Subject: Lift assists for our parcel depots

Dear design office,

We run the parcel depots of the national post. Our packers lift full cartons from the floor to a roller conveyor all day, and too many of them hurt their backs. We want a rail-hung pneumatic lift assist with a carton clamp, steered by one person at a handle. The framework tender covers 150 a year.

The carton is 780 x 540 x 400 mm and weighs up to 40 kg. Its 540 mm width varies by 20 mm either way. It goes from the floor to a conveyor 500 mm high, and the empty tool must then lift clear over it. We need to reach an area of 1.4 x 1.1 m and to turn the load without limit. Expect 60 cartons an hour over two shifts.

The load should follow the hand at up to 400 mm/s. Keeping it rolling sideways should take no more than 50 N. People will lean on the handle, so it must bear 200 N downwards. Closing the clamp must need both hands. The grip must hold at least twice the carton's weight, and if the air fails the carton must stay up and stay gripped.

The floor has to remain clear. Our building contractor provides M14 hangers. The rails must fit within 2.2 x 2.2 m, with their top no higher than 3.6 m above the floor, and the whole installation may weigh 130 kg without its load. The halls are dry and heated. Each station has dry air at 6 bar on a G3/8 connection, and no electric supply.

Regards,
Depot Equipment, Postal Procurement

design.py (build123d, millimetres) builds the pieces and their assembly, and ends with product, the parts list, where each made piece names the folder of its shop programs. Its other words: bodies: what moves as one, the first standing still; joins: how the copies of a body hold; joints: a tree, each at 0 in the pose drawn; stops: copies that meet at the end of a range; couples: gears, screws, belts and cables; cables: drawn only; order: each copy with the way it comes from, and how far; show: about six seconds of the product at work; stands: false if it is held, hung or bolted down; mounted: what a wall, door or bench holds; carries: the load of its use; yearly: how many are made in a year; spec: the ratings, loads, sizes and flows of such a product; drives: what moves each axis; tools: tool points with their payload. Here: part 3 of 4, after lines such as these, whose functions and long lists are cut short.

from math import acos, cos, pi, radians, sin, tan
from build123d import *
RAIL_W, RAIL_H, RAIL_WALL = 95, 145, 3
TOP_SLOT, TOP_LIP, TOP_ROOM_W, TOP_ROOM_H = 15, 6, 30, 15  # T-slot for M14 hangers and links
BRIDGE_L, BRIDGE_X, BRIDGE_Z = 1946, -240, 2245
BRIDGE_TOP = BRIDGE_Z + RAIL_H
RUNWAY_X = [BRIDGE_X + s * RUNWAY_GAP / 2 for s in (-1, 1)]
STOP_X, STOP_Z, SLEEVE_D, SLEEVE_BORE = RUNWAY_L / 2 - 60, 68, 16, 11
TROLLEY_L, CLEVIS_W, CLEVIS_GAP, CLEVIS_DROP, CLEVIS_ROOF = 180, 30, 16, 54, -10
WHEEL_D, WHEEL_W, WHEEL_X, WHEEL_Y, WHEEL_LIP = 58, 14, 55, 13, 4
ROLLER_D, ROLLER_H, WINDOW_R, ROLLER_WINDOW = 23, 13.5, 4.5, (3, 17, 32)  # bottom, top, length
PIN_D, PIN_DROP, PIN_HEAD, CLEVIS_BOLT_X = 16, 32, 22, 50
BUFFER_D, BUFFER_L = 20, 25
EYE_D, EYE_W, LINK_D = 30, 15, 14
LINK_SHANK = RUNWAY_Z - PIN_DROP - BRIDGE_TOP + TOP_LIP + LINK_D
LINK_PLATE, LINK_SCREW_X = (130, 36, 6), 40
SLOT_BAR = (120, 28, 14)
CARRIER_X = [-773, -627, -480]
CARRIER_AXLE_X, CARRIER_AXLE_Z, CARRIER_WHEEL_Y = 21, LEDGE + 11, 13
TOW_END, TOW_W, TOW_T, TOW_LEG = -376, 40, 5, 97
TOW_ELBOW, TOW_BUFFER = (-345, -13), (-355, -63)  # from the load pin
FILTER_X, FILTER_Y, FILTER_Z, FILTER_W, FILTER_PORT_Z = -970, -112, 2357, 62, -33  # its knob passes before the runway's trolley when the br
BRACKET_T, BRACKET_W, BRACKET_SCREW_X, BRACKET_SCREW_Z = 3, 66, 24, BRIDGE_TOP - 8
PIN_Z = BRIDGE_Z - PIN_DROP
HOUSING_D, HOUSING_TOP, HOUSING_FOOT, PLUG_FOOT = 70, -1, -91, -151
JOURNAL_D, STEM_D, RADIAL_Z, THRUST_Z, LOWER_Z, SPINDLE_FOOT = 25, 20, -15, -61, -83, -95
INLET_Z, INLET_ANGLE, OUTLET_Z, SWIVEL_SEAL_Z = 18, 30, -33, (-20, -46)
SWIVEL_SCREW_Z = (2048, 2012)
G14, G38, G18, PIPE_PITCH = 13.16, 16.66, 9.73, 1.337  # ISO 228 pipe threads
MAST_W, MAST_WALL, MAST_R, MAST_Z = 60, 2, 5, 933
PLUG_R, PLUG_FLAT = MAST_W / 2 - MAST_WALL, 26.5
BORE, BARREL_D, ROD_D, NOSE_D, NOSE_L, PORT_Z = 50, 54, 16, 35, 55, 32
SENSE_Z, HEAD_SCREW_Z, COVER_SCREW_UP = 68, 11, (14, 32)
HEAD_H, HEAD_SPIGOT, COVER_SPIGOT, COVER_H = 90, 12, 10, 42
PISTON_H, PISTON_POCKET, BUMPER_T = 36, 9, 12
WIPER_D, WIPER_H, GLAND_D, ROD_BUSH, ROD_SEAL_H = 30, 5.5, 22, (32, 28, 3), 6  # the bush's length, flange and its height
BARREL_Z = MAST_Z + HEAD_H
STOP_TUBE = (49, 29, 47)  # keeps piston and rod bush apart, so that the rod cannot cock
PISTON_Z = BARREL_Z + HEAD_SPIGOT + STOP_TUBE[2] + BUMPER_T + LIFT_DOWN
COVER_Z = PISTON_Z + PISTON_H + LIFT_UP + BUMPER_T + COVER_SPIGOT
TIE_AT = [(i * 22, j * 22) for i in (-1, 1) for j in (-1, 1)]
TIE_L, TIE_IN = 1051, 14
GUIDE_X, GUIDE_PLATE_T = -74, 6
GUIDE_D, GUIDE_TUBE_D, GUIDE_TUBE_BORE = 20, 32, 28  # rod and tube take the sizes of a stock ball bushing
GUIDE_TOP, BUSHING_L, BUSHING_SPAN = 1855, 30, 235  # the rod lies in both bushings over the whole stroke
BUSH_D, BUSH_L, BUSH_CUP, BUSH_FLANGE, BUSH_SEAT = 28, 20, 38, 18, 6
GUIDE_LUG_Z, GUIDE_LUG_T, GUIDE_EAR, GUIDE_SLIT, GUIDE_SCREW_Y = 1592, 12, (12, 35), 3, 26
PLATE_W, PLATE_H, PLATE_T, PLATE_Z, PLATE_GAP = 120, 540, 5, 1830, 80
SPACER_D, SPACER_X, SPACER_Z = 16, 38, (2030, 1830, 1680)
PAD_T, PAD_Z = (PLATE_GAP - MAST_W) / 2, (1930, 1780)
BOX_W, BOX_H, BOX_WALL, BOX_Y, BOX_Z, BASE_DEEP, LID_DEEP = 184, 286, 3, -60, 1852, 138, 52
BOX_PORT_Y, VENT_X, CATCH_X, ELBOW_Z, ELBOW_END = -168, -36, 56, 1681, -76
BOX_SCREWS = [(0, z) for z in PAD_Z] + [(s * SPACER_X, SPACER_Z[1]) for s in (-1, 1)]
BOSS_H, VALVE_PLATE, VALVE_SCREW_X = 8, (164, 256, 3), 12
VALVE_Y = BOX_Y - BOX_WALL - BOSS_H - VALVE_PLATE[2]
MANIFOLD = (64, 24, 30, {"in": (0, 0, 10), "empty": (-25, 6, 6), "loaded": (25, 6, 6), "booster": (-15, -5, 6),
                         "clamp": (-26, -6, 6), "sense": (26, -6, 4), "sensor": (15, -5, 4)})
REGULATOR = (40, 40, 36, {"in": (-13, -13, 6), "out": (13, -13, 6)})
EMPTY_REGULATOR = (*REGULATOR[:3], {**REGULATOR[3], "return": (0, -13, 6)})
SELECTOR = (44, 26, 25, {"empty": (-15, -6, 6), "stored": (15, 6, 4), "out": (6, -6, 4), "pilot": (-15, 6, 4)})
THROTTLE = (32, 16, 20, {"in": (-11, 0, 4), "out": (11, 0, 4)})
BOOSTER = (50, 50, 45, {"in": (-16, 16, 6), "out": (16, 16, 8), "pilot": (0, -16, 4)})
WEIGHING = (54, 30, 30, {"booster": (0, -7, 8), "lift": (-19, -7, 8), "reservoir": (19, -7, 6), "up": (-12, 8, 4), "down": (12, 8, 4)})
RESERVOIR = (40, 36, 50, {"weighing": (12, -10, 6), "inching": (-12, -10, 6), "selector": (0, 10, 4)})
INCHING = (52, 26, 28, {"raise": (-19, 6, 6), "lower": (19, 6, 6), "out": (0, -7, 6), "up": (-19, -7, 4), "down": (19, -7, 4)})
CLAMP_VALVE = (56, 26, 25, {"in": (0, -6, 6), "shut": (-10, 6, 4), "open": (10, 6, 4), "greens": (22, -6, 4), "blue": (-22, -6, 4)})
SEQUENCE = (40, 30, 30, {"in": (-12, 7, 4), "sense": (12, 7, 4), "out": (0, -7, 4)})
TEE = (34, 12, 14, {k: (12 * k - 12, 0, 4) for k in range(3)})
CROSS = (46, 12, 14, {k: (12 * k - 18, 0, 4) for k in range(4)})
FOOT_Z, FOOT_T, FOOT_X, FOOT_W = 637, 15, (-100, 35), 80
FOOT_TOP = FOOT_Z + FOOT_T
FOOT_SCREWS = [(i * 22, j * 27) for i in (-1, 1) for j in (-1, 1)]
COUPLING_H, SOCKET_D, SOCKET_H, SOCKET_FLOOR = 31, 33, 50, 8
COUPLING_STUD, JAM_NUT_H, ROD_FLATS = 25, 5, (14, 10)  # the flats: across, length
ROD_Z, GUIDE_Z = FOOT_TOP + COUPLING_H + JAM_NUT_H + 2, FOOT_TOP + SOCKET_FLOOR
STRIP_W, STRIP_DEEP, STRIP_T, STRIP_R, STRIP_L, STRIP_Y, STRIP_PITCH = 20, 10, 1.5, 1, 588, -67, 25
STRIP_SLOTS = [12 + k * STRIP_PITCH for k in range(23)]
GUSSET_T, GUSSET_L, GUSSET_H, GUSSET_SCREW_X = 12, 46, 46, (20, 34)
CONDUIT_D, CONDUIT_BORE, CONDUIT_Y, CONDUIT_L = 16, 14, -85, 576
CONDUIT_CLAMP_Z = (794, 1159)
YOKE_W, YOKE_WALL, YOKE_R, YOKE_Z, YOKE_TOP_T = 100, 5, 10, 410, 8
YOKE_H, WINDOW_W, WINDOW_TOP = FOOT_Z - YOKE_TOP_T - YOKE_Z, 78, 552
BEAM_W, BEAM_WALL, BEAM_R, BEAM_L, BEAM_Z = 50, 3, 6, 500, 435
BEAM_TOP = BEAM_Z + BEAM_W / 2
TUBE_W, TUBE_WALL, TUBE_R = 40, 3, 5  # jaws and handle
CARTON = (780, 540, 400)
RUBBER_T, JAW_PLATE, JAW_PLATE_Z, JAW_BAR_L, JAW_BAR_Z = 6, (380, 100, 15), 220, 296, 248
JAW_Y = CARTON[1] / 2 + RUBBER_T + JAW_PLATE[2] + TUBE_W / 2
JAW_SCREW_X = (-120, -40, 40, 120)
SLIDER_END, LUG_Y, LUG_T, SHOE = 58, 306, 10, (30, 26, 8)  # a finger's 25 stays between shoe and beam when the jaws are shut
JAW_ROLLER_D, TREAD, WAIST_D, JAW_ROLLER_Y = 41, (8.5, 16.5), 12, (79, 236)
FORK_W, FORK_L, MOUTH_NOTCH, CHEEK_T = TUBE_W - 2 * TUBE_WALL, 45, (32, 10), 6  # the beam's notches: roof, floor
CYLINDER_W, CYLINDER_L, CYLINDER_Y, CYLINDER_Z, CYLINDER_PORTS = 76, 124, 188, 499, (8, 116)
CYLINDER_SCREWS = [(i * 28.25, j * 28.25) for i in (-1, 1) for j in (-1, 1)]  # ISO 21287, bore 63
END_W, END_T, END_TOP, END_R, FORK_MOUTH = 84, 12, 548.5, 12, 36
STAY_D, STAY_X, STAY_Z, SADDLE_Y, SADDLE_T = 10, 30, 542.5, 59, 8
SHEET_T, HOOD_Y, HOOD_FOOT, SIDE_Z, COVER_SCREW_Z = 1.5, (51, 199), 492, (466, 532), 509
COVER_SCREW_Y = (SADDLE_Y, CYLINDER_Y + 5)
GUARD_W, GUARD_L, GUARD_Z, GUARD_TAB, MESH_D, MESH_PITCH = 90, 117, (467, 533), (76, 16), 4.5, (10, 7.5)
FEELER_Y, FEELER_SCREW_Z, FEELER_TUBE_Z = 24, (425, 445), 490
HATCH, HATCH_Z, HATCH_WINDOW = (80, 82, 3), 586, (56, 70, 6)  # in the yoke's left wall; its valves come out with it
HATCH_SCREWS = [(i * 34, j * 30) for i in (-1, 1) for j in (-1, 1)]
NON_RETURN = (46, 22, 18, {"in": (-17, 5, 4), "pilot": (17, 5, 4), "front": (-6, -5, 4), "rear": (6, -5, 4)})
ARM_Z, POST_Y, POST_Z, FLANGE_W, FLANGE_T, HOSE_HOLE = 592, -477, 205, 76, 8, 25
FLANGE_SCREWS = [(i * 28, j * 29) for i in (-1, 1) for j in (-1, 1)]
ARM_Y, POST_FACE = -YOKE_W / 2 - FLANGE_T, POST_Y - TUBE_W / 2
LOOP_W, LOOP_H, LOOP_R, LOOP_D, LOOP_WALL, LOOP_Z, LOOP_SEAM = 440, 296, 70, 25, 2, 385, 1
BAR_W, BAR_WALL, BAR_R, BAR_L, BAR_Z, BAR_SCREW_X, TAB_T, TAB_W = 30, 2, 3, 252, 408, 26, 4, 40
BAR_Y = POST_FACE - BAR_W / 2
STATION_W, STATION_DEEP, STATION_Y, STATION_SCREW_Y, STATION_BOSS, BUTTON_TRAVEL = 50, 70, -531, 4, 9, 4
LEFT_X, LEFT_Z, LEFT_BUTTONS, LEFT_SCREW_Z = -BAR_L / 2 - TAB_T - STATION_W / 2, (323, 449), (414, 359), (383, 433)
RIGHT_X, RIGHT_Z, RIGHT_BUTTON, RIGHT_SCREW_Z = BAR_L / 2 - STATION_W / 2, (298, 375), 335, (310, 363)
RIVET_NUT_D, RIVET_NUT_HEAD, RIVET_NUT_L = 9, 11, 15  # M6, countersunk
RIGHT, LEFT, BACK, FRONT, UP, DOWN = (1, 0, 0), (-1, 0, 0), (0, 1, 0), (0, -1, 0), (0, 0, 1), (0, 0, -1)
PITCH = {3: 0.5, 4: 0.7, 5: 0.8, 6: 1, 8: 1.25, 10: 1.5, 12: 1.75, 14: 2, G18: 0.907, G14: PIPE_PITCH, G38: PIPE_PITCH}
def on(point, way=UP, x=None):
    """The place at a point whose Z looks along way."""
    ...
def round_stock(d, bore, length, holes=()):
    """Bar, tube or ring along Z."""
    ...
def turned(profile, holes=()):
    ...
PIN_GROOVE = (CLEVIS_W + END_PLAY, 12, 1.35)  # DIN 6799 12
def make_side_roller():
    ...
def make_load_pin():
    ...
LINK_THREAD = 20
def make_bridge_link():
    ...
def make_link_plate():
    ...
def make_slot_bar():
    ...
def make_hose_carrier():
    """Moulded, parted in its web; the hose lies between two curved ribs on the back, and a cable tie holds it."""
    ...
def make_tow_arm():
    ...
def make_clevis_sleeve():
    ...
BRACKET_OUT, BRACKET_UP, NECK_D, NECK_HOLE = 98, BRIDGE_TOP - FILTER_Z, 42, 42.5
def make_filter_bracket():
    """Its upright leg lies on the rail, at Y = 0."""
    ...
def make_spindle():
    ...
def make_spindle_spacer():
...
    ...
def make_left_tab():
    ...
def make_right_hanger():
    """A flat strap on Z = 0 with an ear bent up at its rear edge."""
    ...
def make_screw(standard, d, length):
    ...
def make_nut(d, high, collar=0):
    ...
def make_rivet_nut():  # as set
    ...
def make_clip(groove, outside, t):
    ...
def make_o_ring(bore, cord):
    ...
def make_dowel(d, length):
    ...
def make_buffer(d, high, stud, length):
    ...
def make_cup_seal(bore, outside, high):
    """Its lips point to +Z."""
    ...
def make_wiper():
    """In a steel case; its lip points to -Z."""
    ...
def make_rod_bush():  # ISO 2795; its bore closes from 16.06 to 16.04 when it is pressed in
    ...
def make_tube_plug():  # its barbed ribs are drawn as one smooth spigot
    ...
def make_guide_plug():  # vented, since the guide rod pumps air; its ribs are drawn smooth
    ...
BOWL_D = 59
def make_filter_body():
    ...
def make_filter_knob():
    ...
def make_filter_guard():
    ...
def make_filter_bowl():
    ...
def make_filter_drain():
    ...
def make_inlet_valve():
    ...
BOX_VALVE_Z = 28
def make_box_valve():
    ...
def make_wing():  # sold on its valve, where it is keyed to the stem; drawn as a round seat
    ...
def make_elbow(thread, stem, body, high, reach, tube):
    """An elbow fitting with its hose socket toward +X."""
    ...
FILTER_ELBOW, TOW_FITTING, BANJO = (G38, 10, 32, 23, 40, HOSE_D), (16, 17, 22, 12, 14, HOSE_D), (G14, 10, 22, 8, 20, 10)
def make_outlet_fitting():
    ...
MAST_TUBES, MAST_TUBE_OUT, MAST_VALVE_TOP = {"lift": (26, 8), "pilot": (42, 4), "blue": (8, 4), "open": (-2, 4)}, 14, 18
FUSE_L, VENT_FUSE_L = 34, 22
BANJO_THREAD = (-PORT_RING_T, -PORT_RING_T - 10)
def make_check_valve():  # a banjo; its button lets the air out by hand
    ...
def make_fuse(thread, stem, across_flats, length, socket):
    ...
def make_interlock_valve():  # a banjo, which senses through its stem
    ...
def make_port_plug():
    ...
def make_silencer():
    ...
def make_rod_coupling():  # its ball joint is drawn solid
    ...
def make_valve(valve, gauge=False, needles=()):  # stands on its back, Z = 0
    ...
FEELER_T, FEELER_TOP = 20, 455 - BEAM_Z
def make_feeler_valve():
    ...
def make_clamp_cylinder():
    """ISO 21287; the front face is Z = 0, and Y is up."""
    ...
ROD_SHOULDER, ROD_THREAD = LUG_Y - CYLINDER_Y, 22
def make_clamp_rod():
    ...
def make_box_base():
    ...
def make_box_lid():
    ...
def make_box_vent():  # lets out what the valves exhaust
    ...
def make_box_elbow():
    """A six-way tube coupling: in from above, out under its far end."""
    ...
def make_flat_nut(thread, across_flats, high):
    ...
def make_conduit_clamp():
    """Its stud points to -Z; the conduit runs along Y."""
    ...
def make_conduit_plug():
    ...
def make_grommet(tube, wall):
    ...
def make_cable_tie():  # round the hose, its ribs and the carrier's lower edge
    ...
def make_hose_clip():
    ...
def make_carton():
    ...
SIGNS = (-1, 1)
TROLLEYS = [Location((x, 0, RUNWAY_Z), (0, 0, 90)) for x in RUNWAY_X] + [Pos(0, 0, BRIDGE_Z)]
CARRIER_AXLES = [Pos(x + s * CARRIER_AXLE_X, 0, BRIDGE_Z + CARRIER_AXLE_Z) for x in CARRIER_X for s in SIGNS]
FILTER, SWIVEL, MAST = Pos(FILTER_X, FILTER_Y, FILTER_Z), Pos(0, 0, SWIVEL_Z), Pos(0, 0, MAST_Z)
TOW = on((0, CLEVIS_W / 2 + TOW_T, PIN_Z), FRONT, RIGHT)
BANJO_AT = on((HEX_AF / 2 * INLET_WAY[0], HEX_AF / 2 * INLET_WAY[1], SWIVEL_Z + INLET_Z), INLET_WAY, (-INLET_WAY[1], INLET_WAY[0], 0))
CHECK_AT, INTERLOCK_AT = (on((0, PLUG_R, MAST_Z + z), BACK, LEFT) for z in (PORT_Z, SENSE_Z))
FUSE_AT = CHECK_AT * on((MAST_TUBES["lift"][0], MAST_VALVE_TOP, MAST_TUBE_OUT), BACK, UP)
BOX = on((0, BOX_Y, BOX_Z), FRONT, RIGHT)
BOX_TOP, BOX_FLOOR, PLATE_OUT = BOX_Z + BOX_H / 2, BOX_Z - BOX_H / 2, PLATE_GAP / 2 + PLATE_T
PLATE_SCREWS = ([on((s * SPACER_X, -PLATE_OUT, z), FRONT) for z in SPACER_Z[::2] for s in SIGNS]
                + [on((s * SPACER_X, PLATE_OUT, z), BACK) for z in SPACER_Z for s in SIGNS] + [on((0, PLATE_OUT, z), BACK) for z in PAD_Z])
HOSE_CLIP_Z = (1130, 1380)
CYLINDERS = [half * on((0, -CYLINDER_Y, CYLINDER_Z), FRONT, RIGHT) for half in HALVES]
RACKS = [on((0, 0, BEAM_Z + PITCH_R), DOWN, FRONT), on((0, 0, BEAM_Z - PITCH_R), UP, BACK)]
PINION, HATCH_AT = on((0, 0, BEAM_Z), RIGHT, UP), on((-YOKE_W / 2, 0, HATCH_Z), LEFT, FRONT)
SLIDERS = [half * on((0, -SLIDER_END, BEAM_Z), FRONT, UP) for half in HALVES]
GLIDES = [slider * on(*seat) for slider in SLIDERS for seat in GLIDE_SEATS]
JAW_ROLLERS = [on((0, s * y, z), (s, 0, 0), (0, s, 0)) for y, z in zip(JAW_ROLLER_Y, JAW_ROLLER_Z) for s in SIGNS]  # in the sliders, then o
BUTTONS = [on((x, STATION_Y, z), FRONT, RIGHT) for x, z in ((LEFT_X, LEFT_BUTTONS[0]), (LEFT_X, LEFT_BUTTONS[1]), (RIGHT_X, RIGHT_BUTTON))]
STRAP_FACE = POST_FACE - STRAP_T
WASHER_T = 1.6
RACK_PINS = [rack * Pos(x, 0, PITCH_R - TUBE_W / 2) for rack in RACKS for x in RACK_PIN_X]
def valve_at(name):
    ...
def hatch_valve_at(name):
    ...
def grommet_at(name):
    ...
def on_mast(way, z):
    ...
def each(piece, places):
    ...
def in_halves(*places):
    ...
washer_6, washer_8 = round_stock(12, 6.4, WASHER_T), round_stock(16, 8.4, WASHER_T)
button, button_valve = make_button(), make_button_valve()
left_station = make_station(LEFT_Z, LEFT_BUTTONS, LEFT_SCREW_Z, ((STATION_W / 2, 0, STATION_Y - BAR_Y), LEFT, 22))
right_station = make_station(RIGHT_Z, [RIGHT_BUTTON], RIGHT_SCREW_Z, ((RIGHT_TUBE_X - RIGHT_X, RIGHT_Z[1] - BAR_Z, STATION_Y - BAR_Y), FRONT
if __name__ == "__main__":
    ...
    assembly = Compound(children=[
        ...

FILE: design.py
        *each(make_side_roller(), [t * Pos(s * WHEEL_X, 0, ROLLER_WINDOW[0] + 0.25) for t in TROLLEYS for s in SIGNS]),  # Side roller
        *each(make_dowel(8, 40), [t * Pos(s * WHEEL_X, 0, CLEVIS_ROOF) for t in TROLLEYS for s in SIGNS]),  # Roller pin
        *each(make_buffer(BUFFER_D, BUFFER_L, 6, 10), [t * on((s * TROLLEY_L / 2, 0, STOP_Z), (s, 0, 0)) for t in TROLLEYS for s in SIGNS]),  # Buffer
        *each(make_load_pin(), [t * on((0, -CLEVIS_W / 2, -PIN_DROP), BACK) for t in TROLLEYS]),  # Load pin
        *each(make_clip(12, 23, 1.3), [t * on((0, PIN_GROOVE[0] - CLEVIS_W / 2, -PIN_DROP), BACK, UP) for t in TROLLEYS]),  # Pin clip
        *each(make_bridge_link(), [t * Pos(0, 0, -PIN_DROP) for t in TROLLEYS[:2]]),  # Bridge link
        *each(make_link_plate(), [Pos(x, 0, BRIDGE_TOP) for x in RUNWAY_X]),  # Link plate
        *each(make_slot_bar(), [Pos(x, 0, BRIDGE_TOP - TOP_LIP) for x in RUNWAY_X]),  # Slot bar
        *each(make_screw("ISO4762", 8, 25), [Pos(x + s * LINK_SCREW_X, 0, BRIDGE_TOP + LINK_PLATE[2]) for x in RUNWAY_X for s in SIGNS]),  # Link screw
        *each(make_hose_carrier(), [Pos(x, 0, BRIDGE_Z) for x in CARRIER_X]),  # Hose carrier
        *each(round_stock(22, 8, 7), [axle * on((0, s * CARRIER_WHEEL_Y, 0), (0, s, 0)) for axle in CARRIER_AXLES for s in SIGNS]),  # Carrier wheel
        *each(make_screw("ISO4762", 8, 50), [axle * on((0, -CARRIER_WHEEL_Y - 7, 0), FRONT) for axle in CARRIER_AXLES]),  # Carrier axle
        *each(make_nut(8, 6.8, 2.4), [axle * on((0, CARRIER_WHEEL_Y + 7, 0), BACK) for axle in CARRIER_AXLES]),  # Carrier nut
        *each(make_cable_tie(), [Pos(x, 0, BRIDGE_Z) for x in CARRIER_X]),  # Cable tie
        Pos(FILTER_X, -RAIL_W / 2, FILTER_Z) * make_filter_bracket(),  # Filter bracket-1
        *each(make_screw("ISO7380", 5, 10), [on((FILTER_X + s * BRACKET_SCREW_X, -RAIL_W / 2 - BRACKET_T, BRACKET_SCREW_Z), FRONT) for s in SIGNS]),  # Bracket screw
        FILTER * make_filter_body(),  # Filter body-1
        FILTER * Pos(0, 0, 14) * make_filter_knob(),  # Filter knob-1
        FILTER * Pos(0, 0, -65) * make_filter_guard(),  # Filter guard-1
        FILTER * Pos(0, 0, -65) * make_filter_bowl(),  # Filter bowl-1
        FILTER * Pos(0, 0, -160.5) * make_filter_drain(),  # Filter drain-1
        FILTER * on((0, -FILTER_W / 2 - 14, FILTER_PORT_Z), FRONT) * round_stock(32.04, 0, 1.5),  # Filter gauge-1
        FILTER * Pos(0, 0, BRACKET_T) * round_stock(58, NECK_D, 9),  # Filter nut-1
        FILTER * on((-FILTER_W / 2, 0, FILTER_PORT_Z), LEFT, UP) * make_inlet_valve(),  # Inlet valve-1
        FILTER * on((FILTER_W / 2, 0, FILTER_PORT_Z), RIGHT, DOWN) * make_elbow(*FILTER_ELBOW),  # Filter elbow-1
        *each(make_wing(), [FILTER * Pos(-FILTER_W / 2 - 26, 0, FILTER_PORT_Z + 24), Pos(0, BOX_PORT_Y, BOX_TOP + BOX_VALVE_Z + 22) * Rot(0, 0, 35)]),  # Valve wing
        TOW * make_tow_arm(),  # Tow arm-1
        *each(make_clevis_sleeve(), [on((s * CLEVIS_BOLT_X, 0.05 - CLEVIS_GAP / 2, PIN_Z), BACK) for s in SIGNS]),  # Clevis sleeve
        *each(make_screw("ISO4017", 10, 50), [on((s * CLEVIS_BOLT_X, -CLEVIS_W / 2, PIN_Z), FRONT) for s in SIGNS]),  # Tow bolt
        *each(make_nut(10, 8.4, 3), [TOW * on((s * CLEVIS_BOLT_X, 0, 0), DOWN) for s in SIGNS]),  # Tow nut
        TOW * Pos(*TOW_ELBOW, TOW_T) * make_elbow(*TOW_FITTING),  # Tow elbow-1
        TOW * on((*TOW_ELBOW, 0), DOWN) * make_flat_nut(16, 22, 6),  # Bulkhead nut-1
        TOW * on((*TOW_BUFFER, 0), DOWN) * make_buffer(16, 30, 6, TOW_T),  # Tow buffer-1
        SWIVEL * make_spindle(),  # Spindle-1
        SWIVEL * make_swivel_housing(),  # Swivel housing-1
        SWIVEL * Pos(0, 0, RADIAL_Z) * round_stock(32, 25, 12),  # Swivel bearing inner-1
        SWIVEL * Pos(0, 0, RADIAL_Z) * round_stock(47, 32.6, 12),  # Swivel bearing outer-1
        SWIVEL * Pos(0, 0, THRUST_Z) * round_stock(34.8, STEM_D, 5),  # Thrust shaft washer-1
        SWIVEL * Pos(0, 0, THRUST_Z + 5) * round_stock(35, 21, 5),  # Thrust housing washer-1
        SWIVEL * Pos(0, 0, LOWER_Z + 12) * make_spindle_spacer(),  # Spindle spacer-1
        SWIVEL * Pos(0, 0, LOWER_Z) * round_stock(27, STEM_D, 12),  # Lower bearing inner-1
        SWIVEL * Pos(0, 0, LOWER_Z) * round_stock(42, 27.6, 12),  # Lower bearing outer-1
        SWIVEL * on((0, 0, LOWER_Z), DOWN) * turned([(10, 0), (13, 0), (16, 1.5), (16, 9.6), (10, 9.6)]),  # Spindle nut-1
        SWIVEL * on((0, 0, SPINDLE_FOOT), DOWN) * make_port_plug(),  # Spindle plug-1
        *each(make_o_ring(24.5, 2.5), [SWIVEL * Pos(0, 0, z) for z in SWIVEL_SEAL_Z]),  # Swivel seal
        BANJO_AT * make_elbow(*BANJO),  # Swivel inlet-1
        SWIVEL * on((0, -HOUSING_D / 2, OUTLET_Z), FRONT) * make_outlet_fitting(),  # Swivel outlet-1
        MAST * make_mast_tube(),  # Mast tube-1
        *each(make_mast_pad(), [on((0, s * MAST_W / 2, z), (0, s, 0)) for s in SIGNS for z in PAD_Z]),  # Mast pad
        Pos(GUIDE_X, 0, GUIDE_LUG_Z) * make_guide_lug(),  # Guide lug-1
        on((GUIDE_X - GUIDE_EAR[0], GUIDE_SCREW_Y, GUIDE_LUG_Z + GUIDE_LUG_T / 2), LEFT) * make_screw("ISO4762", 6, 25),  # Lug screw-1
        *each(make_screw("ISO7380", 6, 8), [on_mast(way, z) for way in DATUM_WALLS for z in SWIVEL_SCREW_Z]),  # Swivel screw
        *each(make_slotted_plate(), [on((0, s * PLATE_GAP / 2, PLATE_Z), (0, s, 0), RIGHT) for s in SIGNS]),  # Slotted plate
        *each(make_plate_spacer(), [on((s * SPACER_X, -PLATE_GAP / 2, z), BACK) for z in SPACER_Z for s in SIGNS]),  # Plate spacer
        *each(washer_8, PLATE_SCREWS),  # Plate washer
        *each(make_screw("ISO7380", 8, 16), [p * Pos(0, 0, WASHER_T) for p in PLATE_SCREWS]),  # Plate screw
        Pos(0, 0, BARREL_Z) * make_barrel(),  # Barrel-1
        MAST * make_cylinder_head(),  # Cylinder head-1
        MAST * Pos(0, 0, HEAD_GROOVE[0]) * make_o_ring(45.5, 2.5),  # Head seal-1
        MAST * Pos(0, 0, -NOSE_L) * make_wiper(),  # Rod wiper-1
        MAST * Pos(0, 0, ROD_BUSH_Z) * make_rod_bush(),  # Rod bush-1
        MAST * Pos(0, 0, ROD_BUSH_Z + ROD_BUSH[0]) * make_cup_seal(ROD_D, GLAND_D, ROD_SEAL_H),  # Rod seal-1
        Pos(0, 0, COVER_Z) * make_cylinder_cover(),  # Cylinder cover-1
        Pos(0, 0, COVER_Z + COVER_H) * make_fuse(G18, 7, 14, VENT_FUSE_L, G18),  # Vent fuse-1
        Pos(0, 0, COVER_Z + COVER_H + VENT_FUSE_L) * make_silencer(),  # Silencer-1
        Pos(0, 0, BARREL_Z + HEAD_SPIGOT) * make_stop_tube(),  # Stop tube-1
        *each(make_bumper(), [Pos(0, 0, BARREL_Z + HEAD_SPIGOT + STOP_TUBE[2]), Pos(0, 0, COVER_Z - COVER_SPIGOT - BUMPER_T)]),  # Bumper
        *each(make_screw("ROD", 5, TIE_L), [Pos(x, y, COVER_Z + TIE_IN) for x, y in TIE_AT]),  # Tie rod
        *each(make_nut(5, 4.7, 1.5), [MAST * on((x, y, -GUIDE_PLATE_T), DOWN) for x, y in TIE_AT]),  # Tie nut
        *each(make_screw("ISO7380", 8, 12), [on_mast(way, COVER_Z + z) for way in DATUM_WALLS for z in COVER_SCREW_UP]),  # Cover screw
        *each(make_screw("ISO7380", 6, 10), [on_mast(way, MAST_Z + z) for way, z in HEAD_SCREWS]),  # Head screw
        MAST * on((PLUG_FLAT, 0, PORT_Z), RIGHT) * make_port_plug(),  # Port plug-1
        CHECK_AT * make_check_valve(),  # Check valve-1
        FUSE_AT * make_fuse(G14, 10, 17, FUSE_L, MAST_TUBES["lift"][1]),  # Flow fuse-1
        INTERLOCK_AT * make_interlock_valve(),  # Interlock valve-1
        *each(make_hose_clip(), [on((0, MAST_W / 2, z), BACK, LEFT) for z in HOSE_CLIP_Z]),  # Hose clip
        MAST * Pos(0, 0, -GUIDE_PLATE_T) * make_guide_plate(),  # Guide plate-1
        MAST * make_nose_collar(),  # Nose collar-1
        MAST * Pos(GUIDE_X, 0, 0) * make_guide_bush(),  # Guide bush-1
        *each(round_stock(GUIDE_TUBE_BORE - 0.03, GUIDE_D + 0.04, BUSHING_L), [MAST * Pos(GUIDE_X, 0, BUSH_SEAT + z) for z in (0, BUSHING_SPAN)]),  # Ball bushing
        MAST * Pos(GUIDE_X, 0, BUSH_SEAT + BUSHING_L) * make_bushing_spacer(),  # Bushing spacer-1
        MAST * Pos(GUIDE_X, 0, BUSH_SEAT) * make_guide_tube(),  # Guide tube-1
        Pos(GUIDE_X, 0, GUIDE_TUBE_TOP) * make_guide_plug(),  # Guide plug-1
        BOX * make_box_base(),  # Box base-1
        BOX * Pos(0, 0, BASE_DEEP) * make_box_lid(),  # Box lid-1
        *each(make_box_spacer(), [on((x, BOX_Y, z), BACK) for x, z in BOX_SCREWS]),  # Box spacer
        *each(washer_8, [on((x, VALVE_Y, z), FRONT) for x, z in BOX_SCREWS]),  # Box washer
        *each(make_screw("ISO4762", 8, 45), [on((x, VALVE_Y - WASHER_T, z), FRONT) for x, z in BOX_SCREWS]),  # Box screw
        BOX * Pos(0, 0, BOX_WALL + BOSS_H) * make_valve_plate(),  # Valve plate-1
        grommet_at("lift") * make_grommet(8, VALVE_PLATE[2]),  # Lift grommet-1
        *each(make_grommet(4, VALVE_PLATE[2]), [grommet_at(name) for name in ("pilot", "blue", "open")]),  # Pilot grommet
        valve_at("manifold") * make_valve(MANIFOLD),  # Manifold-1
        valve_at("empty") * make_valve(EMPTY_REGULATOR, True),  # Empty regulator-1
        *each(make_valve(REGULATOR, True), [valve_at("loaded"), valve_at("clamp")]),  # Regulator
        valve_at("selector") * make_valve(SELECTOR),  # Selector valve-1
        valve_at("throttle") * make_valve(THROTTLE, needles=[(0, 0)]),  # Throttle-1
        valve_at("booster") * make_valve(BOOSTER),  # Booster-1

        valve_at("weighing") * make_valve(WEIGHING),  # Weighing valve-1
        valve_at("reservoir") * make_valve(RESERVOIR),  # Reservoir-1
        valve_at("inching") * make_valve(INCHING, needles=[(-7, 6), (7, 6)]),  # Inching valve-1
        valve_at("jaws") * make_valve(CLAMP_VALVE),  # Clamp valve-1
        valve_at("sensor") * make_valve(SEQUENCE, needles=[(0, 7)]),  # Supply sensor-1
        valve_at("grip") * make_valve(SEQUENCE, needles=[(0, 7)]),  # Grip sensor-1
        *each(make_valve(TEE), [valve_at(name) for name in ("greens", "feeler", "up", "safe")] + [hatch_valve_at("shut"), hatch_valve_at("air")]),  # Tee
        *each(make_valve(CROSS), [valve_at("blue"), hatch_valve_at("open")]),  # Cross
        *each(make_screw("ISO7380", 4, 10), [on((x, VALVE_Y + VALVE_PLATE[2], z), BACK) for x, z in VALVE_SCREWS]),  # Valve screw
        Pos(0, BOX_PORT_Y, BOX_TOP) * make_box_valve(),  # Box valve-1
        on((0, BOX_PORT_Y, BOX_TOP - BOX_WALL), DOWN) * make_flat_nut(16, 22, 6),  # Bulkhead nut-2
        Pos(VENT_X, BOX_PORT_Y, BOX_TOP) * make_box_vent(),  # Box vent-1
        Pos(0, BOX_PORT_Y, BOX_FLOOR) * make_box_elbow(),  # Box elbow-1
        Pos(0, BOX_PORT_Y, BOX_FLOOR + BOX_WALL) * make_flat_nut(25, 32, 6),  # Elbow nut-1
        Pos(0, 0, PISTON_Z) * make_piston(),  # Piston-1
        on((0, 0, PISTON_Z + PISTON_GROOVES[0][0] + 2.6), DOWN) * make_cup_seal(PISTON_GROOVES[0][1], BORE, 5.2),  # Piston seal-1
        Pos(0, 0, PISTON_Z + PISTON_GROOVES[1][0] - 5) * round_stock(BORE - 0.06, PISTON_GROOVES[1][1], 10),  # Wear band-1
        Pos(0, 0, PISTON_Z + PISTON_SEAT) * round_stock(16, 10.2, 1.5),  # Piston washer-1
        Pos(0, 0, PISTON_Z + PISTON_SEAT + 1.5) * make_screw("ISO4762", 10, 35),  # Piston screw-1
        Pos(0, 0, ROD_Z) * make_piston_rod(),  # Piston rod-1
        Pos(0, 0, FOOT_TOP) * make_rod_coupling(),  # Rod coupling-1
        on((0, 0, ROD_Z), DOWN) * make_nut(10, JAM_NUT_H),  # Coupling nut-1
        Pos(0, 0, FOOT_Z) * make_foot_plate(),  # Foot plate-1
        *each(make_screw("ISO10642", 8, 25), [Pos(x, y, FOOT_TOP) for x, y in FOOT_SCREWS]),  # Foot screw
        Pos(GUIDE_X, 0, FOOT_TOP) * make_guide_socket(),  # Guide socket-1
        Pos(GUIDE_X, 0, GUIDE_Z) * make_guide_rod(),  # Guide rod-1
        Pos(GUIDE_X, 0, GUIDE_Z + GUIDE_L) * make_guide_cap(),  # Guide cap-1
        Pos(GUIDE_X, 0, GUIDE_TOP) * make_screw("ISO4762", 6, 20),  # Guide cap screw-1
        on((GUIDE_X, 0, FOOT_Z), DOWN) * make_screw("ISO10642", 10, 40),  # Guide screw-1
        on((-GUSSET_T / 2, GUSSET_Y, FOOT_TOP), RIGHT, BACK) * make_gusset(),  # Gusset-1
        *each(make_screw("ISO10642", 5, 25), [on((0, GUSSET_Y + x, FOOT_Z), DOWN) for x in GUSSET_SCREW_X]),  # Gusset screw
        Pos(0, STRIP_Y, FOOT_TOP) * make_hose_strip(),  # Hose strip-1
        *each(make_screw("ISO7380", 5, 8), [on((0, STRIP_Y, FOOT_TOP + z), FRONT) for z in STRIP_SLOTS[:2]]),  # Strip screw
        Pos(0, CONDUIT_Y, FOOT_TOP) * make_conduit(),  # Conduit-1
        Pos(0, CONDUIT_Y, FOOT_TOP + CONDUIT_L) * make_conduit_plug(),  # Conduit plug-1
        *each(make_conduit_clamp(), [on((0, STRIP_Y, z), FRONT, RIGHT) for z in CONDUIT_CLAMP_Z]),  # Conduit clamp
        *each(make_nut(5, 4.7), [on((0, GUSSET_Y, z), BACK) for z in CONDUIT_CLAMP_Z]),  # Conduit nut
        Pos(0, 0, YOKE_Z) * make_yoke(),  # Yoke-1
        Pos(0, 0, YOKE_Z + YOKE_H) * make_yoke_top(),  # Yoke top-1
        on((0, YOKE_WALL - YOKE_W / 2, ARM_Z), BACK, RIGHT) * make_flange_pad(),  # Flange pad-1
        *each(make_yoke_spacer(), in_halves(on((BEAM_W / 2, 0, BEAM_Z), RIGHT, BACK))),  # Yoke spacer
        on((0, BEAM_L / 2, BEAM_Z), FRONT, RIGHT) * make_beam(),  # Beam-1
        *each(make_saddle(), in_halves(on((0, SADDLE_T / 2 - SADDLE_Y, BEAM_TOP), FRONT, RIGHT))),  # Saddle
        *each(make_end_plate(), CYLINDERS),  # End plate
        *each(make_clamp_cylinder(), CYLINDERS),  # Clamp cylinder
        *each(make_clamp_rod(), CYLINDERS),  # Clamp rod
        *each(make_screw("ISO10642", 8, 25), [c * Pos(x, y, END_T) for c in CYLINDERS for x, y in CYLINDER_SCREWS]),  # Cylinder screw
        *each(make_nut(12, 6), [c * Pos(0, 0, ROD_SHOULDER + LUG_T) for c in CYLINDERS]),  # Rod nut
        *each(make_stay(), [on((s * STAY_X, CYLINDER_Y, STAY_Z), FRONT) for s in SIGNS]),  # Stay
        *each(make_screw("ISO4762", 6, 25), [c * Pos(s * STAY_X, STAY_Z - CYLINDER_Z, END_T + SHEET_T) for c in CYLINDERS for s in SIGNS]),  # Stay screw
        *each(make_guard(), in_halves(on((0, -CYLINDER_Y - END_T - 2 * SHEET_T, GUARD_Z[1]), FRONT, LEFT))),  # Guard
        *each(make_hood(), in_halves(on((0, -HOOD_Y[0], END_TOP + SHEET_T), FRONT, LEFT))),  # Hood
        *each(make_side_sheet(), in_halves(*[on((x, -HOOD_Y[0], SIDE_Z[0]), LEFT, FRONT) for x in (-HOOD_W / 2, HOOD_W / 2 + SHEET_T)])),  # Side sheet
        *each(make_screw("ISO7380", 4, 10), in_halves(*[on((s * (HOOD_W / 2 + SHEET_T), -y, COVER_SCREW_Z), (s, 0, 0)) for s in SIGNS for y in COVER_SCREW_Y])),  # Hood screw
        *each(make_cheek(), [roller * Pos(0, 0, z) for roller in JAW_ROLLERS[2:] for z in (-FORK_W / 2 - CHEEK_T, FORK_W / 2)]),  # Cheek
        *each(make_jaw_roller(), JAW_ROLLERS),  # Jaw roller
        *each(round_stock(ROLLER_BUSH[0] + 0.04, ROLLER_BUSH[1] + 0.05, ROLLER_BUSH[2]), [r * Pos(0, 0, z) for r in JAW_ROLLERS for z in (-TREAD[1], TREAD[0])]),  # Roller bush
        *each(make_dowel(8, TUBE_W), [roller * Pos(0, 0, -TUBE_W / 2) for roller in JAW_ROLLERS[:2]]),  # Fork pin
        *each(make_dowel(8, CHEEK_PIN_L), [roller * Pos(0, 0, -CHEEK_PIN_L / 2) for roller in JAW_ROLLERS[2:]]),  # Cheek pin
        *each(make_slider(), SLIDERS),  # Slider
        *each(make_glide(), GLIDES),  # Glide
        *each(make_jaw_arm(), in_halves(on((0, -JAW_Y, BEAM_Z - JAW_ARM_L), UP, FRONT))),  # Jaw arm
        *each(make_jaw_bar(), in_halves(on((-JAW_BAR_L / 2, -JAW_Y, JAW_BAR_Z), RIGHT, DOWN))),  # Jaw bar
        *each(make_rivet_nut(), in_halves(*[on((x, TUBE_W / 2 - JAW_Y, JAW_BAR_Z), BACK) for x in JAW_SCREW_X]) + [on((0, POST_FACE, z), FRONT) for z in STRAP_Z]),  # Rivet nut
        *each(make_shoe(), in_halves(Pos(0, 3 - LUG_Y - SHOE[1] / 2, BEAM_Z + TUBE_W / 2))),  # Shoe
        *each(make_jaw_lug(), [c * Pos(0, 0, ROD_SHOULDER) for c in CYLINDERS]),  # Jaw lug
        *each(make_jaw_plate(), in_halves(on((0, -CARTON[1] / 2 - RUBBER_T, JAW_PLATE_Z), FRONT, RIGHT))),  # Jaw plate
        *each(make_jaw_pad(), in_halves(on((0, -CARTON[1] / 2, JAW_PLATE_Z), FRONT, RIGHT))),  # Jaw pad
        *each(make_screw("ISO10642", 6, 30), in_halves(*[on((x, -CARTON[1] / 2 - RUBBER_T, JAW_BAR_Z), BACK) for x in JAW_SCREW_X])),  # Jaw screw
        *each(make_tube_plug(), in_halves(*[on((s * JAW_BAR_L / 2, -JAW_Y, JAW_BAR_Z), (s, 0, 0)) for s in SIGNS]) + [on((0, POST_Y, POST_Z), DOWN)]),  # Tube plug
        *each(make_rack(), RACKS),  # Rack
        *each(make_dowel(8, TUBE_W), RACK_PINS),  # Rack pin
        *each(make_rack_sleeve(), [pin * Pos(0, 0, TUBE_W - TUBE_WALL - RACK_SLEEVE[2] - 0.5) for pin in RACK_PINS]),  # Rack sleeve
        PINION * make_rack_guide(),  # Rack guide-1
        PINION * make_pinion(),  # Pinion-1
        PINION * make_pinion_axle(),  # Pinion axle-1
        PINION * Pos(0, 0, YOKE_W / 2) * make_screw("ISO10642", 5, 16),  # Axle screw-1
        *each(make_grommet(4, YOKE_WALL), [on((-YOKE_W / 2, FEELER_Y + s * 7, FEELER_TUBE_Z), RIGHT) for s in SIGNS]),  # Yoke grommet
        HATCH_AT * make_hatch(),  # Hatch-1
        *each(make_screw("ISO7380", 5, 8), [HATCH_AT * Pos(*p, HATCH[2]) for p in HATCH_SCREWS]),  # Hatch screw
        hatch_valve_at("hold") * make_valve(NON_RETURN),  # Non-return valve-1
        *each(make_screw("ISO7380", 4, 10), [HATCH_AT * Pos(*p, HATCH[2]) for p in HATCH_VALVE_SCREWS]),  # Hatch valve screw
        Pos(-YOKE_W / 2, FEELER_Y, BEAM_Z) * make_feeler_valve(),  # Feeler valve-1
        *each(make_screw("ISO4762", 4, 25), [on((-YOKE_W / 2 - FEELER_T, FEELER_Y, z), LEFT) for z in FEELER_SCREW_Z]),  # Feeler screw
        on((0, -YOKE_W / 2, ARM_Z), FRONT, RIGHT) * make_arm_flange(),  # Arm flange-1
        *each(make_screw("ISO4762", 8, 25), [on((x, ARM_Y, ARM_Z + z), FRONT) for x, z in FLANGE_SCREWS]),  # Flange screw
        on((0, ARM_Y, ARM_Z), FRONT, UP) * make_handle_arm(),  # Handle arm-1
        on((0, POST_Y, POST_Z), UP, FRONT) * make_handle_post(),  # Handle post-1
        on((0, POST_FACE - LOOP_D / 2, LOOP_Z), FRONT, RIGHT) * make_handle_loop(),  # Handle loop-1
        *each(make_loop_clamp(), [on((0, POST_FACE, LOOP_Z + s * LOOP_H / 2), (s, 0, 0), (0, 0, s)) for s in (1, -1)]),  # Loop clamp
        *each(washer_6, [on((0, STRAP_FACE, z), FRONT) for z in STRAP_Z]),  # Loop washer
        *each(make_screw("ISO4762", 6, 20), [on((0, STRAP_FACE - WASHER_T, z), FRONT) for z in STRAP_Z]),  # Loop screw
        on((-BAR_L / 2, BAR_Y, BAR_Z), RIGHT, DOWN) * make_crossbar(),  # Crossbar-1
        on((0, POST_Y + TUBE_W / 2, BAR_Z), BACK, RIGHT) * make_backing_plate(),  # Backing plate-1
        *each(make_bar_sleeve(), [on((s * BAR_SCREW_X, POST_FACE, BAR_Z), FRONT) for s in SIGNS]),  # Bar sleeve
        *each(make_screw("ISO4762", 6, 70), [on((s * BAR_SCREW_X, POST_FACE - BAR_SLEEVE_SEAT, BAR_Z), FRONT) for s in SIGNS]),  # Crossbar screw
        on((-BAR_L / 2 - TAB_T, BAR_Y, BAR_Z), RIGHT, BACK) * make_left_tab(),  # Left tab-1
        on((BAR_L / 2, BAR_Y, BAR_Z), RIGHT, BACK) * make_right_hanger(),  # Right hanger-1
        on((LEFT_X, STATION_Y, BAR_Z), FRONT, RIGHT) * left_station,  # Left station-1
        on((RIGHT_X, STATION_Y, BAR_Z), FRONT, RIGHT) * right_station,  # Right station-1
        *each(make_screw("ISO7380", 4, 12), [on((x, BAR_Y + STATION_SCREW_Y, z), RIGHT) for x, zs in ((-BAR_L / 2, LEFT_SCREW_Z), (BAR_L / 2 + TAB_T, RIGHT_SCREW_Z)) for z in zs]),  # Station screw
        *each(button_valve, BUTTONS[:2]),  # Left button valve
        BUTTONS[2] * button_valve,  # Right button valve-1
        BUTTONS[0] * button,  # Clamp button-1
        BUTTONS[1] * button,  # Left release button-1
        BUTTONS[2] * button,  # Right clamp button-1
        Location() * make_carton(),  # Carton-1
    ])


# ---- Pieces
ORANGE, RAIL_GREY, ALUMINIUM, ZINC = "#f59200 paint", "#969698 paint", "aluminium", "zinc steel"
S235, S355, TURNING = "mild steel S235", "structural steel S355", "free-cutting steel 11SMnPb30"
AL6061, AL5052 = "aluminium 6061-T6", "aluminium 5052-H32"
MADE = {
    ("aluminium 6063-T6", RAIL_GREY): ["Runway rail", "Bridge rail"],
    (AL5052, RAIL_GREY): ["End cap"],
    (AL5052, ALUMINIUM): ["Hood", "Side sheet"],
    (AL6061, ALUMINIUM): ["Trolley body", "Barrel", "Cylinder head", "Cylinder cover", "Stop tube", "Piston", "Guide socket", "Foot plate",
                          "Gusset", "Conduit", "Jaw plate", "Guide bush", "Guide cap", "Bushing spacer"],
    (S355, "#2a2a2a paint"): ["Guide tube"],
    (S235, ZINC): ["Stop sleeve", "Stop post", "Clevis sleeve", "Box spacer", "Link plate", "Slot bar", "Tow arm", "Plate spacer", "Valve plate",
                   "Guide plate", "Stay"],
    (S355, ZINC): ["Slider", "Jaw arm", "Jaw bar", "Shoe", "Jaw lug"],
    (S235, ORANGE): ["Mast tube", "Mast pad", "Guide lug", "Slotted plate", "Yoke", "Yoke top", "Flange pad", "Yoke spacer", "Saddle",
                     "End plate", "Cheek", "Hatch", "Backing plate"],
    (S355, ORANGE): ["Beam"],
    # the handle is light, since its weight hangs half a metre before the mast
    ("aluminium 6063-T6", ORANGE): ["Handle arm", "Handle post", "Crossbar"],
    ("aluminium 6061-T4", ORANGE): ["Handle loop"],
    (AL6061, ORANGE): ["Bar sleeve"],
    (AL5052, ORANGE): ["Arm flange", "Loop clamp", "Left tab", "Right hanger"],
    (S235, "black paint"): ["Filter bracket"],
    ("steel DC01", ORANGE): ["Guard"],
    ("steel DC01", ZINC): ["Hose strip"],
    (TURNING, ZINC): ["Wheel spacer", "Swivel housing", "Spindle spacer", "Rack sleeve"],
    ("steel C45", ZINC): ["Load pin", "Bridge link"],
    ("steel C45", "steel"): ["Wheel axle", "Jaw roller"],
    ("alloy steel 42CrMo4", "steel"): ["Rack", "Pinion", "Pinion axle"],
    ("alloy steel 42CrMo4", "nickel"): ["Spindle"],
    ("hardened shaft steel", "chrome"): ["Piston rod", "Guide rod"],
    ("acetal (POM)", "#efe9d2 plastic"): ["Load wheel", "Side roller", "Rack guide", "Glide"],
    ("PA6", "black plastic"): ["Hose carrier"],
    ("rubber NBR", "black rubber"): ["Bumper", "Jaw pad"],
}
STANDARD = {  # screws that have no lock nut go in with medium thread locker, fittings and plugs with thread sealant
    "ISO7380 M4x10": ["Valve screw", "Hatch valve screw", "Hood screw"], "ISO7380 M4x12": ["Station screw"],
    "ISO7380 M5x8": ["Strip screw", "Hatch screw"], "ISO7380 M5x10": ["Bracket screw"], "ISO7380 M6x8": ["Swivel screw"], "ISO7380 M6x10": ["Head screw"],
    "ISO7380 M6x16": ["Cap screw"], "ISO7380 M8x12": ["Cover screw"], "ISO7380 M8x16": ["Plate screw"],
    "ISO4762 M4x25": ["Feeler screw"], "ISO4762 M6x20": ["Loop screw", "Guide cap screw"], "ISO4762 M6x25": ["Stay screw", "Lug screw"],
    "ISO4762 M6x70": ["Crossbar screw"], "ISO4762 M8x16": ["Post screw"], "ISO4762 M8x25": ["Link screw", "Flange screw"],
    "ISO4762 M8x45": ["Box screw"], "ISO4762 M8x50": ["Carrier axle"], "ISO4762 M10x35": ["Piston screw"],
    "ISO10642 M5x16": ["Axle screw"], "ISO10642 M5x25": ["Gusset screw"],
    "ISO10642 M6x30": ["Jaw screw"], "ISO10642 M8x25": ["Foot screw", "Cylinder screw"], "ISO10642 M10x40": ["Guide screw"],
    "ISO4017 M10x50": ["Tow bolt"], "ISO4017 M10x110": ["Stop bolt"], f"ROD M5x{TIE_L}": ["Tie rod"],
    "ISO4035 M12x1.25": ["Rod nut"],  # set snug and locked, so that the rod can find its place in the lug
    "ISO4035 M10": ["Coupling nut"],  # jammed against the piston rod
    "ISO7040 M5": ["Tie nut"], "ISO7040 M8": ["Carrier nut"], "ISO7040 M10": ["Stop nut", "Tow nut"], "ISO4032 M5": ["Conduit nut"],
    "ISO7089 M6": ["Loop washer"], "ISO7089 M8": ["Plate washer", "Box washer"],
    "DIN6799 9": ["Wheel clip"], "DIN6799 12": ["Pin clip"], "ISO2338 8x40": ["Roller pin", "Rack pin", "Fork pin"], "ISO2338 8x45": ["Cheek pin"],
    "BEARING 6201": ["Wheel bearing inner", "Wheel bearing outer"], "BEARING 6005": ["Swivel bearing inner", "Swivel bearing outer"],
    "BEARING 6004": ["Lower bearing inner", "Lower bearing outer"],
    "BEARING 608": ["Carrier wheel"],  # both rings drawn as one
    "ORING 24.5x2.5": ["Swivel seal"], "ORING 45.5x2.5": ["Head seal"],
}


def thread(male, d, start, end, pitch=None):
    """A thread between two points, or between two heights on Z."""
    start, end = (p if isinstance(p, tuple) else (0, 0, p) for p in (start, end))
    return {"male": male, "d": d, "pitch": pitch or PITCH[d], "from": start, "to": end}


def unit(name, finish, material, grams, *threads, **more):
    return {"bought": name, "finish": finish, "material": material, "grams": grams, **({"threads": list(threads)} if threads else {}), **more}


FILTER_NAME = "filter-regulator G3/8, 40 um, 0.5 to 10 bar, with gauge"
CYLINDER_NAME = "pneumatic cylinder ISO 21287, bore 63, stroke 75, male rod, extended"
THRUST_NAME = "thrust ball bearing 51104"
LEFT_NAME, RIGHT_NAME = "station with two 3/2 push-button valves, 4 mm", "station with one 3/2 push-button valve, 4 mm"
BRASS, BOX_GREY, VALVE_GREY, BLACK = "#cfcb9f paint", "#c9c9ab plastic", "#b4b6b8 paint", "black plastic"
VALVE_THREADS = [thread(False, 4, (s * VALVE_SCREW_X, 0, 0), (s * VALVE_SCREW_X, 0, 8)) for s in SIGNS]


def station_threads(heights):
    depth = STATION_Y - BAR_Y - STATION_SCREW_Y
    return [thread(False, 4, (STATION_W / 2, z - BAR_Z, depth), (STATION_W / 2 - STATION_BOSS, z - BAR_Z, depth)) for z in heights]


UNITS = {
    "Buffer": unit("rubber buffer 20 x 25, stud M6", "black rubber", "rubber", 14, thread(True, 6, 0, -10)),
    "Tow buffer": unit("rubber buffer 16 x 30, stud M6", "black rubber", "rubber", 11, thread(True, 6, 0, -TOW_T)),
    "Filter body": unit(FILTER_NAME, "#a2a2a4 paint", "aluminium", 520, thread(True, NECK_D, 0, 14, 1.5), thread(False, 10, 14, 0),
                        thread(True, BOWL_D, -65, -73, 1.5),
                        *[thread(False, G38, (s * FILTER_W / 2, 0, FILTER_PORT_Z), (s * (FILTER_W / 2 - 12), 0, FILTER_PORT_Z)) for s in SIGNS]),
    "Filter knob": unit(FILTER_NAME, BLACK, "acetal", 40, thread(True, 10, 0, -12)),
    "Filter guard": unit(FILTER_NAME, "#a2a2a4 paint", "aluminium", 110, thread(False, BOWL_D, 0, -8, 1.5)),
    "Filter bowl": unit(FILTER_NAME, "#1c5552 plastic", "PC", 60, thread(False, 8, -95.5, -88)),
    "Filter drain": unit(FILTER_NAME, BLACK, "acetal", 5, thread(True, 8, 0, 7)),
    "Filter gauge": unit(FILTER_NAME, "#1c5552 plastic", "PC", 2),
    "Filter nut": unit("panel nut M42 x 1.5", BLACK, "acetal", 15, thread(False, NECK_D, 0, 9, 1.5)),
    "Inlet valve": unit("ball valve G3/8, 16 bar", "nickel", "brass", 140, thread(True, G38, 0, -10), thread(False, G38, 49, 39)),
    "Box valve": unit("bulkhead angle ball valve, 10 mm tube, 16 bar", "#505052 paint", "brass", 190, thread(True, 16, 0, -16, 1.5)),
    "Valve wing": unit("wing handle for a ball valve", "#e0a010 plastic", "PA6", 8),
    "Filter elbow": unit("elbow fitting G3/8, 14 mm hose", "#1048d0 plastic", "PA6", 45, thread(True, G38, 0, -10)),
    "Tow elbow": unit("bulkhead elbow, 14 mm hose to 10 mm tube", BLACK, "PA6", 30, thread(True, 16, 0, -17, 1.5)),
    "Bulkhead nut": unit("lock nut M16 x 1.5", "nickel", "brass", 10, thread(False, 16, 0, 6, 1.5)),
    "Swivel inlet": unit("banjo fitting G1/4, 10 mm tube", BRASS, "brass", 55, thread(True, G14, 0, -10)),
    "Swivel outlet": unit("straight fitting G1/4, 10 mm tube", BRASS, "brass", 60, thread(True, G14, 0, -10)),
    "Thrust shaft washer": unit(THRUST_NAME, "steel", "steel", 19),
    "Thrust housing washer": unit(THRUST_NAME, "steel", "steel", 19),
    "Spindle nut": unit("self-locking bearing nut GUK M20 x 1", ZINC, "steel", 28, thread(False, 20, 0, 9.6, 1)),
    "Rod wiper": unit("wiper ring 16 x 30 x 4, in a steel case", "black rubber", "rubber NBR", 4),
    "Rod seal": unit("rod seal 16 x 22 x 6, low friction", "black rubber", "rubber NBR", 1),
    "Piston seal": unit("piston seal 50 x 42 x 5, low friction", "black rubber", "rubber NBR", 3),
    "Rod bush": unit("sintered bronze flanged bush 16 x 22 x 32", "bronze", "sintered bronze", 42),
    "Ball bushing": unit("compact linear ball bearing 20 x 28 x 30, sealed and greased", "steel", "steel", 26),
    "Roller bush": unit("PTFE-lined wrapped bush 8 x 10 x 8", "steel", "steel", 2),
    "Rivet nut": unit("blind rivet nut M6, countersunk, knurled", ZINC, "steel", 4, thread(False, 6, -TUBE_WALL - 2, -RIVET_NUT_L), set=True),
    "Wear band": unit("guide strip 10 x 1.5, cut to the piston", "#6b5a3a plastic", "PTFE", 6, flexible=True),  # drawn without its cut
    "Piston washer": unit("bonded seal M10", ZINC, "steel", 1),
    "Silencer": unit("sintered silencer G1/8", "bronze", "sintered bronze", 9, thread(True, G18, 0, -7)),
    "Port plug": unit("screw plug G1/4", ZINC, "steel", 14, thread(True, G14, 0, -10)),
    "Spindle plug": unit("screw plug G1/4", ZINC, "steel", 14, thread(True, G14, 0, -10)),
    "Check valve": unit("pilot-operated check valve G1/4, banjo, with manual bleed", "nickel", "brass", 140, thread(True, G14, *BANJO_THREAD),
                        thread(False, G14, *[(MAST_TUBES["lift"][0], MAST_VALVE_TOP - depth, MAST_TUBE_OUT) for depth in (0, 12)])),
    "Flow fuse": unit("air fuse G1/4, 8 mm tube, shuts at 320 l/min", ALUMINIUM, "aluminium", 30, thread(True, G14, 0, -10)),
    "Vent fuse": unit("air fuse G1/8, shuts at 70 l/min", ALUMINIUM, "aluminium", 15, thread(True, G18, 0, -7),
                      thread(False, G18, VENT_FUSE_L, VENT_FUSE_L - 9)),
    "Lift grommet": unit("grommet for a 12 mm hole, 3 mm wall", "black rubber", "rubber", 1),
    "Pilot grommet": unit("grommet for an 8 mm hole, 3 mm wall", "black rubber", "rubber", 1),
    "Yoke grommet": unit("grommet for an 8 mm hole, 5 mm wall", "black rubber", "rubber", 1),
    "Hose clip": unit("self-adhesive clip for four tubes", BLACK, "PA6", 12),
    "Box base": unit("enclosure 184 x 286 x 138, drilled", BOX_GREY, "PC", 690,
                     thread(False, 12, *[(VENT_X, BOX_H / 2 - depth, BOX_Y - BOX_PORT_Y) for depth in (0, BOX_WALL)], 1.5)),
    "Box vent": unit("breather plug M12 x 1.5", BLACK, "PA6", 3, thread(True, 12, 0, -8, 1.5)),
    "Box lid": unit("enclosure lid with two catches", BOX_GREY, "PC", 450),
    "Manifold": unit("manifold, one 10 mm inlet and six outlets", VALVE_GREY, "aluminium", 120, *VALVE_THREADS),
    "Regulator": unit("precision regulator with gauge, 0.1 to 8 bar", VALVE_GREY, "aluminium", 190, *VALVE_THREADS),
    "Empty regulator": unit("precision regulator with gauge and two outlets, 0.1 to 8 bar", VALVE_GREY, "aluminium", 190, *VALVE_THREADS),
    "Selector valve": unit("3/2 poppet valve, air pilot, spring return", VALVE_GREY, "aluminium", 80, *VALVE_THREADS),
    "Throttle": unit("one-way needle valve, 4 mm", VALVE_GREY, "aluminium", 30, *VALVE_THREADS),
    "Booster": unit("volume booster 1:1, 1000 l/min, relieving, no-bleed pilot", VALVE_GREY, "aluminium", 330, *VALVE_THREADS),
    "Weighing valve": unit("3/2 poppet valve, 8 mm, air pilot through a shuttle, spring return", VALVE_GREY, "aluminium", 120, *VALVE_THREADS),
    "Reservoir": unit("air reservoir 0.05 l, 10 bar", VALVE_GREY, "aluminium", 70, *VALVE_THREADS),
    "Inching valve": unit("3/3 poppet valve, shut in the middle, two air pilots, two needles", VALVE_GREY, "aluminium", 110, *VALVE_THREADS),
    "Clamp valve": unit("5/2 valve, bistable, air piloted, with exhaust throttles", VALVE_GREY, "aluminium", 100, *VALVE_THREADS),
    "Tee": unit("distributor block, three 4 mm ports", VALVE_GREY, "aluminium", 15, *VALVE_THREADS),
    "Cross": unit("distributor block, four 4 mm ports", VALVE_GREY, "aluminium", 20, *VALVE_THREADS),
    "Interlock valve": unit("pressure sequence valve, banjo G1/4, normally open, 1 to 8 bar", "nickel", "brass", 80, thread(True, G14, *BANJO_THREAD)),
    "Supply sensor": unit("pressure sequence valve, normally shut, 1 to 8 bar", VALVE_GREY, "aluminium", 110, *VALVE_THREADS),
    "Grip sensor": unit("pressure sequence valve, normally shut, 1 to 8 bar", VALVE_GREY, "aluminium", 110, *VALVE_THREADS),
    "Box elbow": unit("bulkhead elbow M25 for six tubes", "#77787a plastic", "PA6", 65, thread(True, 25, 0, 12, 1.5)),
    "Elbow nut": unit("lock nut M25 x 1.5", "#77787a plastic", "PA6", 4, thread(False, 25, 0, 6, 1.5)),
    "Rod coupling": unit("floating rod coupling M10 to M12", BRASS, "steel", 140, thread(True, 12, 0, -13),
                         thread(True, 10, COUPLING_H, COUPLING_H + COUPLING_STUD)),
    "Conduit plug": unit("connector for six tubes", "#b0b0b2 plastic", "PA6", 3),
    "Conduit clamp": unit("pipe clamp 16 with stud M5", BLACK, "PP", 14, thread(True, 5, 0, -8)),
    "Clamp cylinder": unit(CYLINDER_NAME, ALUMINIUM, "aluminium", 990, *[thread(False, 8, (x, y, 0), (x, y, -16)) for x, y in CYLINDER_SCREWS]),
    "Clamp rod": unit(CYLINDER_NAME, "chrome", "steel", 480, thread(True, 12, ROD_SHOULDER, ROD_SHOULDER + ROD_THREAD, 1.25)),
    "Non-return valve": unit("pilot-operated check valve, 4 mm, two outlets", VALVE_GREY, "aluminium", 45, *VALVE_THREADS),
    "Feeler valve": unit("3/2 plunger valve, 4 mm, 15 mm overtravel", VALVE_GREY, "aluminium", 60),
    "Cable tie": unit("cable tie 3.5 x 140", BLACK, "PA6", 1, flexible=True),
    "Tube plug": unit("ribbed plug for tube 40 x 40 x 3", "#b8b8ba plastic", "HDPE", 6),
    "Guide plug": unit("ribbed vent plug for tube 32 x 2", BLACK, "HDPE", 3),
    "Nose collar": unit("NBR foam block 155 x 91 x 79, cut to shape", "black rubber", "rubber", 90),
    "Left station": unit(LEFT_NAME, "#d6d6d8 plastic", "PC", 170, *station_threads(LEFT_SCREW_Z)),
    "Left button valve": unit(LEFT_NAME, "#3c3c3e plastic", "PA6", 45),
    "Clamp button": unit(LEFT_NAME, "#10902a plastic", "PA6", 10),
    "Left release button": unit(LEFT_NAME, "#1048d0 plastic", "PA6", 10),
    "Right station": unit(RIGHT_NAME, "#d6d6d8 plastic", "PC", 115, *station_threads(RIGHT_SCREW_Z)),
    "Right button valve": unit(RIGHT_NAME, "#3c3c3e plastic", "PA6", 45),
    "Right clamp button": unit(RIGHT_NAME, "#10902a plastic", "PA6", 10),
    "Carton": unit("carton 780 x 540 x 400", "#a5854c paint", "card", 1500, prop=True),  # its contents are the payload
}
PIECES = {name: {"folder": name.lower().replace(" ", "_"), "material": material, "finish": finish}
          for (material, finish), names in MADE.items() for name in names}
PIECES["Bridge link"]["threads"] = [thread(True, LINK_D, -LINK_SHANK, LINK_THREAD - LINK_SHANK)]
PIECES["Slot bar"]["threads"] = [thread(False, LINK_D, 0, -SLOT_BAR[2])]
PIECES["Cylinder cover"]["threads"] = [thread(False, 5, (x, y, 0), (x, y, COVER_TIES[0]["tap_depth"])) for x, y in TIE_AT]
PIECES.update({name: {"bought": standard, **({"finish": ZINC} if " M" in standard else {})} for standard, names in STANDARD.items() for name in names}, **UNITS)


# ---- Bodies
def lot(name, count, batch=0):
    """The names of count copies; batch 1 is the next count, and so on."""
    return [f"{name}-{batch * count + k + 1}" for k in range(count)]


def lots(counts, batch=0):
    return [copy for name, count in counts.items() for copy in lot(name, count, batch)]


def firsts(*names):
    return [f"{name}-1" for name in names]


TROLLEY_SET = {"Trolley body": 1, "Wheel axle": 2, "Wheel spacer": 4, "Wheel bearing inner": 4, "Wheel clip": 4, "Side roller": 2,
               "Roller pin": 2, "Buffer": 2, "Load pin": 1, "Pin clip": 1}
JAW_SET = {"Slider": 1, "Jaw arm": 1, "Jaw bar": 1, "Rivet nut": 4, "Shoe": 1, "Jaw lug": 1, "Jaw plate": 1, "Jaw pad": 1, "Jaw screw": 4,
           "Tube plug": 2, "Rack": 1, "Rack pin": 2, "Rack sleeve": 2, "Clamp rod": 1, "Rod nut": 1, "Fork pin": 1, "Glide": len(GLIDE_SEATS)}
FILTER_UNIT = firsts("Filter body", "Filter knob", "Filter guard", "Filter bowl", "Filter drain", "Filter gauge")
BOX_VALVES = firsts("Manifold", "Empty regulator", "Selector valve", "Throttle", "Booster", "Weighing valve", "Reservoir", "Inching valve",
                    "Clamp valve", "Supply sensor", "Grip sensor", "Cross") + lots({"Regulator": 2, "Tee": 4})
TOOL_VALVES, POST_NUTS = ["Non-return valve-1", "Cross-2", "Tee-5", "Tee-6"], lot("Rivet nut", 2, 4)
BUTTON_NAMES = {"left green": "Clamp button-1", "blue": "Left release button-1", "right green": "Right clamp button-1"}
BODIES = {
    "runways": lot("Runway rail", 2),
    "bridge": [*lots(TROLLEY_SET, 0), *lots(TROLLEY_SET, 1), *FILTER_UNIT, *lot("End cap", 2, 2), *lot("Cap screw", 8, 2),
               *lots({"Bridge link": 2, "Link plate": 2, "Slot bar": 2, "Link screw": 4, "Bracket screw": 2, "Stop post": 2, "Post screw": 2}),
               *firsts("Bridge rail", "Filter bracket", "Filter nut", "Inlet valve", "Filter elbow", "Valve wing")],
    "trolley": [*lots(TROLLEY_SET, 2), *lots({"Clevis sleeve": 2, "Tow bolt": 2, "Tow nut": 2}),
                *firsts("Tow arm", "Tow elbow", "Bulkhead nut", "Tow buffer", "Spindle", "Swivel bearing inner", "Thrust shaft washer",
                        "Spindle spacer", "Lower bearing inner", "Spindle nut", "Spindle plug", "Swivel inlet")],
    "mast": [*BOX_VALVES, "Bulkhead nut-2", "Valve wing-2",
             *firsts("Mast tube", "Swivel housing", "Swivel bearing outer", "Thrust housing washer", "Lower bearing outer", "Swivel outlet",
                     "Guide lug", "Lug screw", "Barrel", "Cylinder head", "Head seal", "Rod wiper", "Rod bush", "Rod seal", "Cylinder cover",
                     "Vent fuse", "Silencer", "Port plug", "Check valve", "Flow fuse", "Interlock valve", "Guide plate", "Nose collar", "Guide bush",
                     "Bushing spacer", "Guide tube", "Guide plug", "Box base", "Box lid", "Valve plate", "Box valve", "Box vent", "Box elbow",
                     "Elbow nut", "Stop tube", "Lift grommet"),
             *lots({"Swivel seal": 2, "Ball bushing": 2, "Mast pad": 4, "Swivel screw": 4, "Slotted plate": 2, "Plate spacer": 6, "Plate washer": 12,
                    "Plate screw": 12, "Bumper": 2, "Tie rod": 4, "Tie nut": 4, "Cover screw": 4, "Head screw": 2, "Hose clip": 2, "Box spacer": 4,
                    "Box washer": 4, "Box screw": 4, "Pilot grommet": 3, "Valve screw": len(VALVE_SCREWS)})],
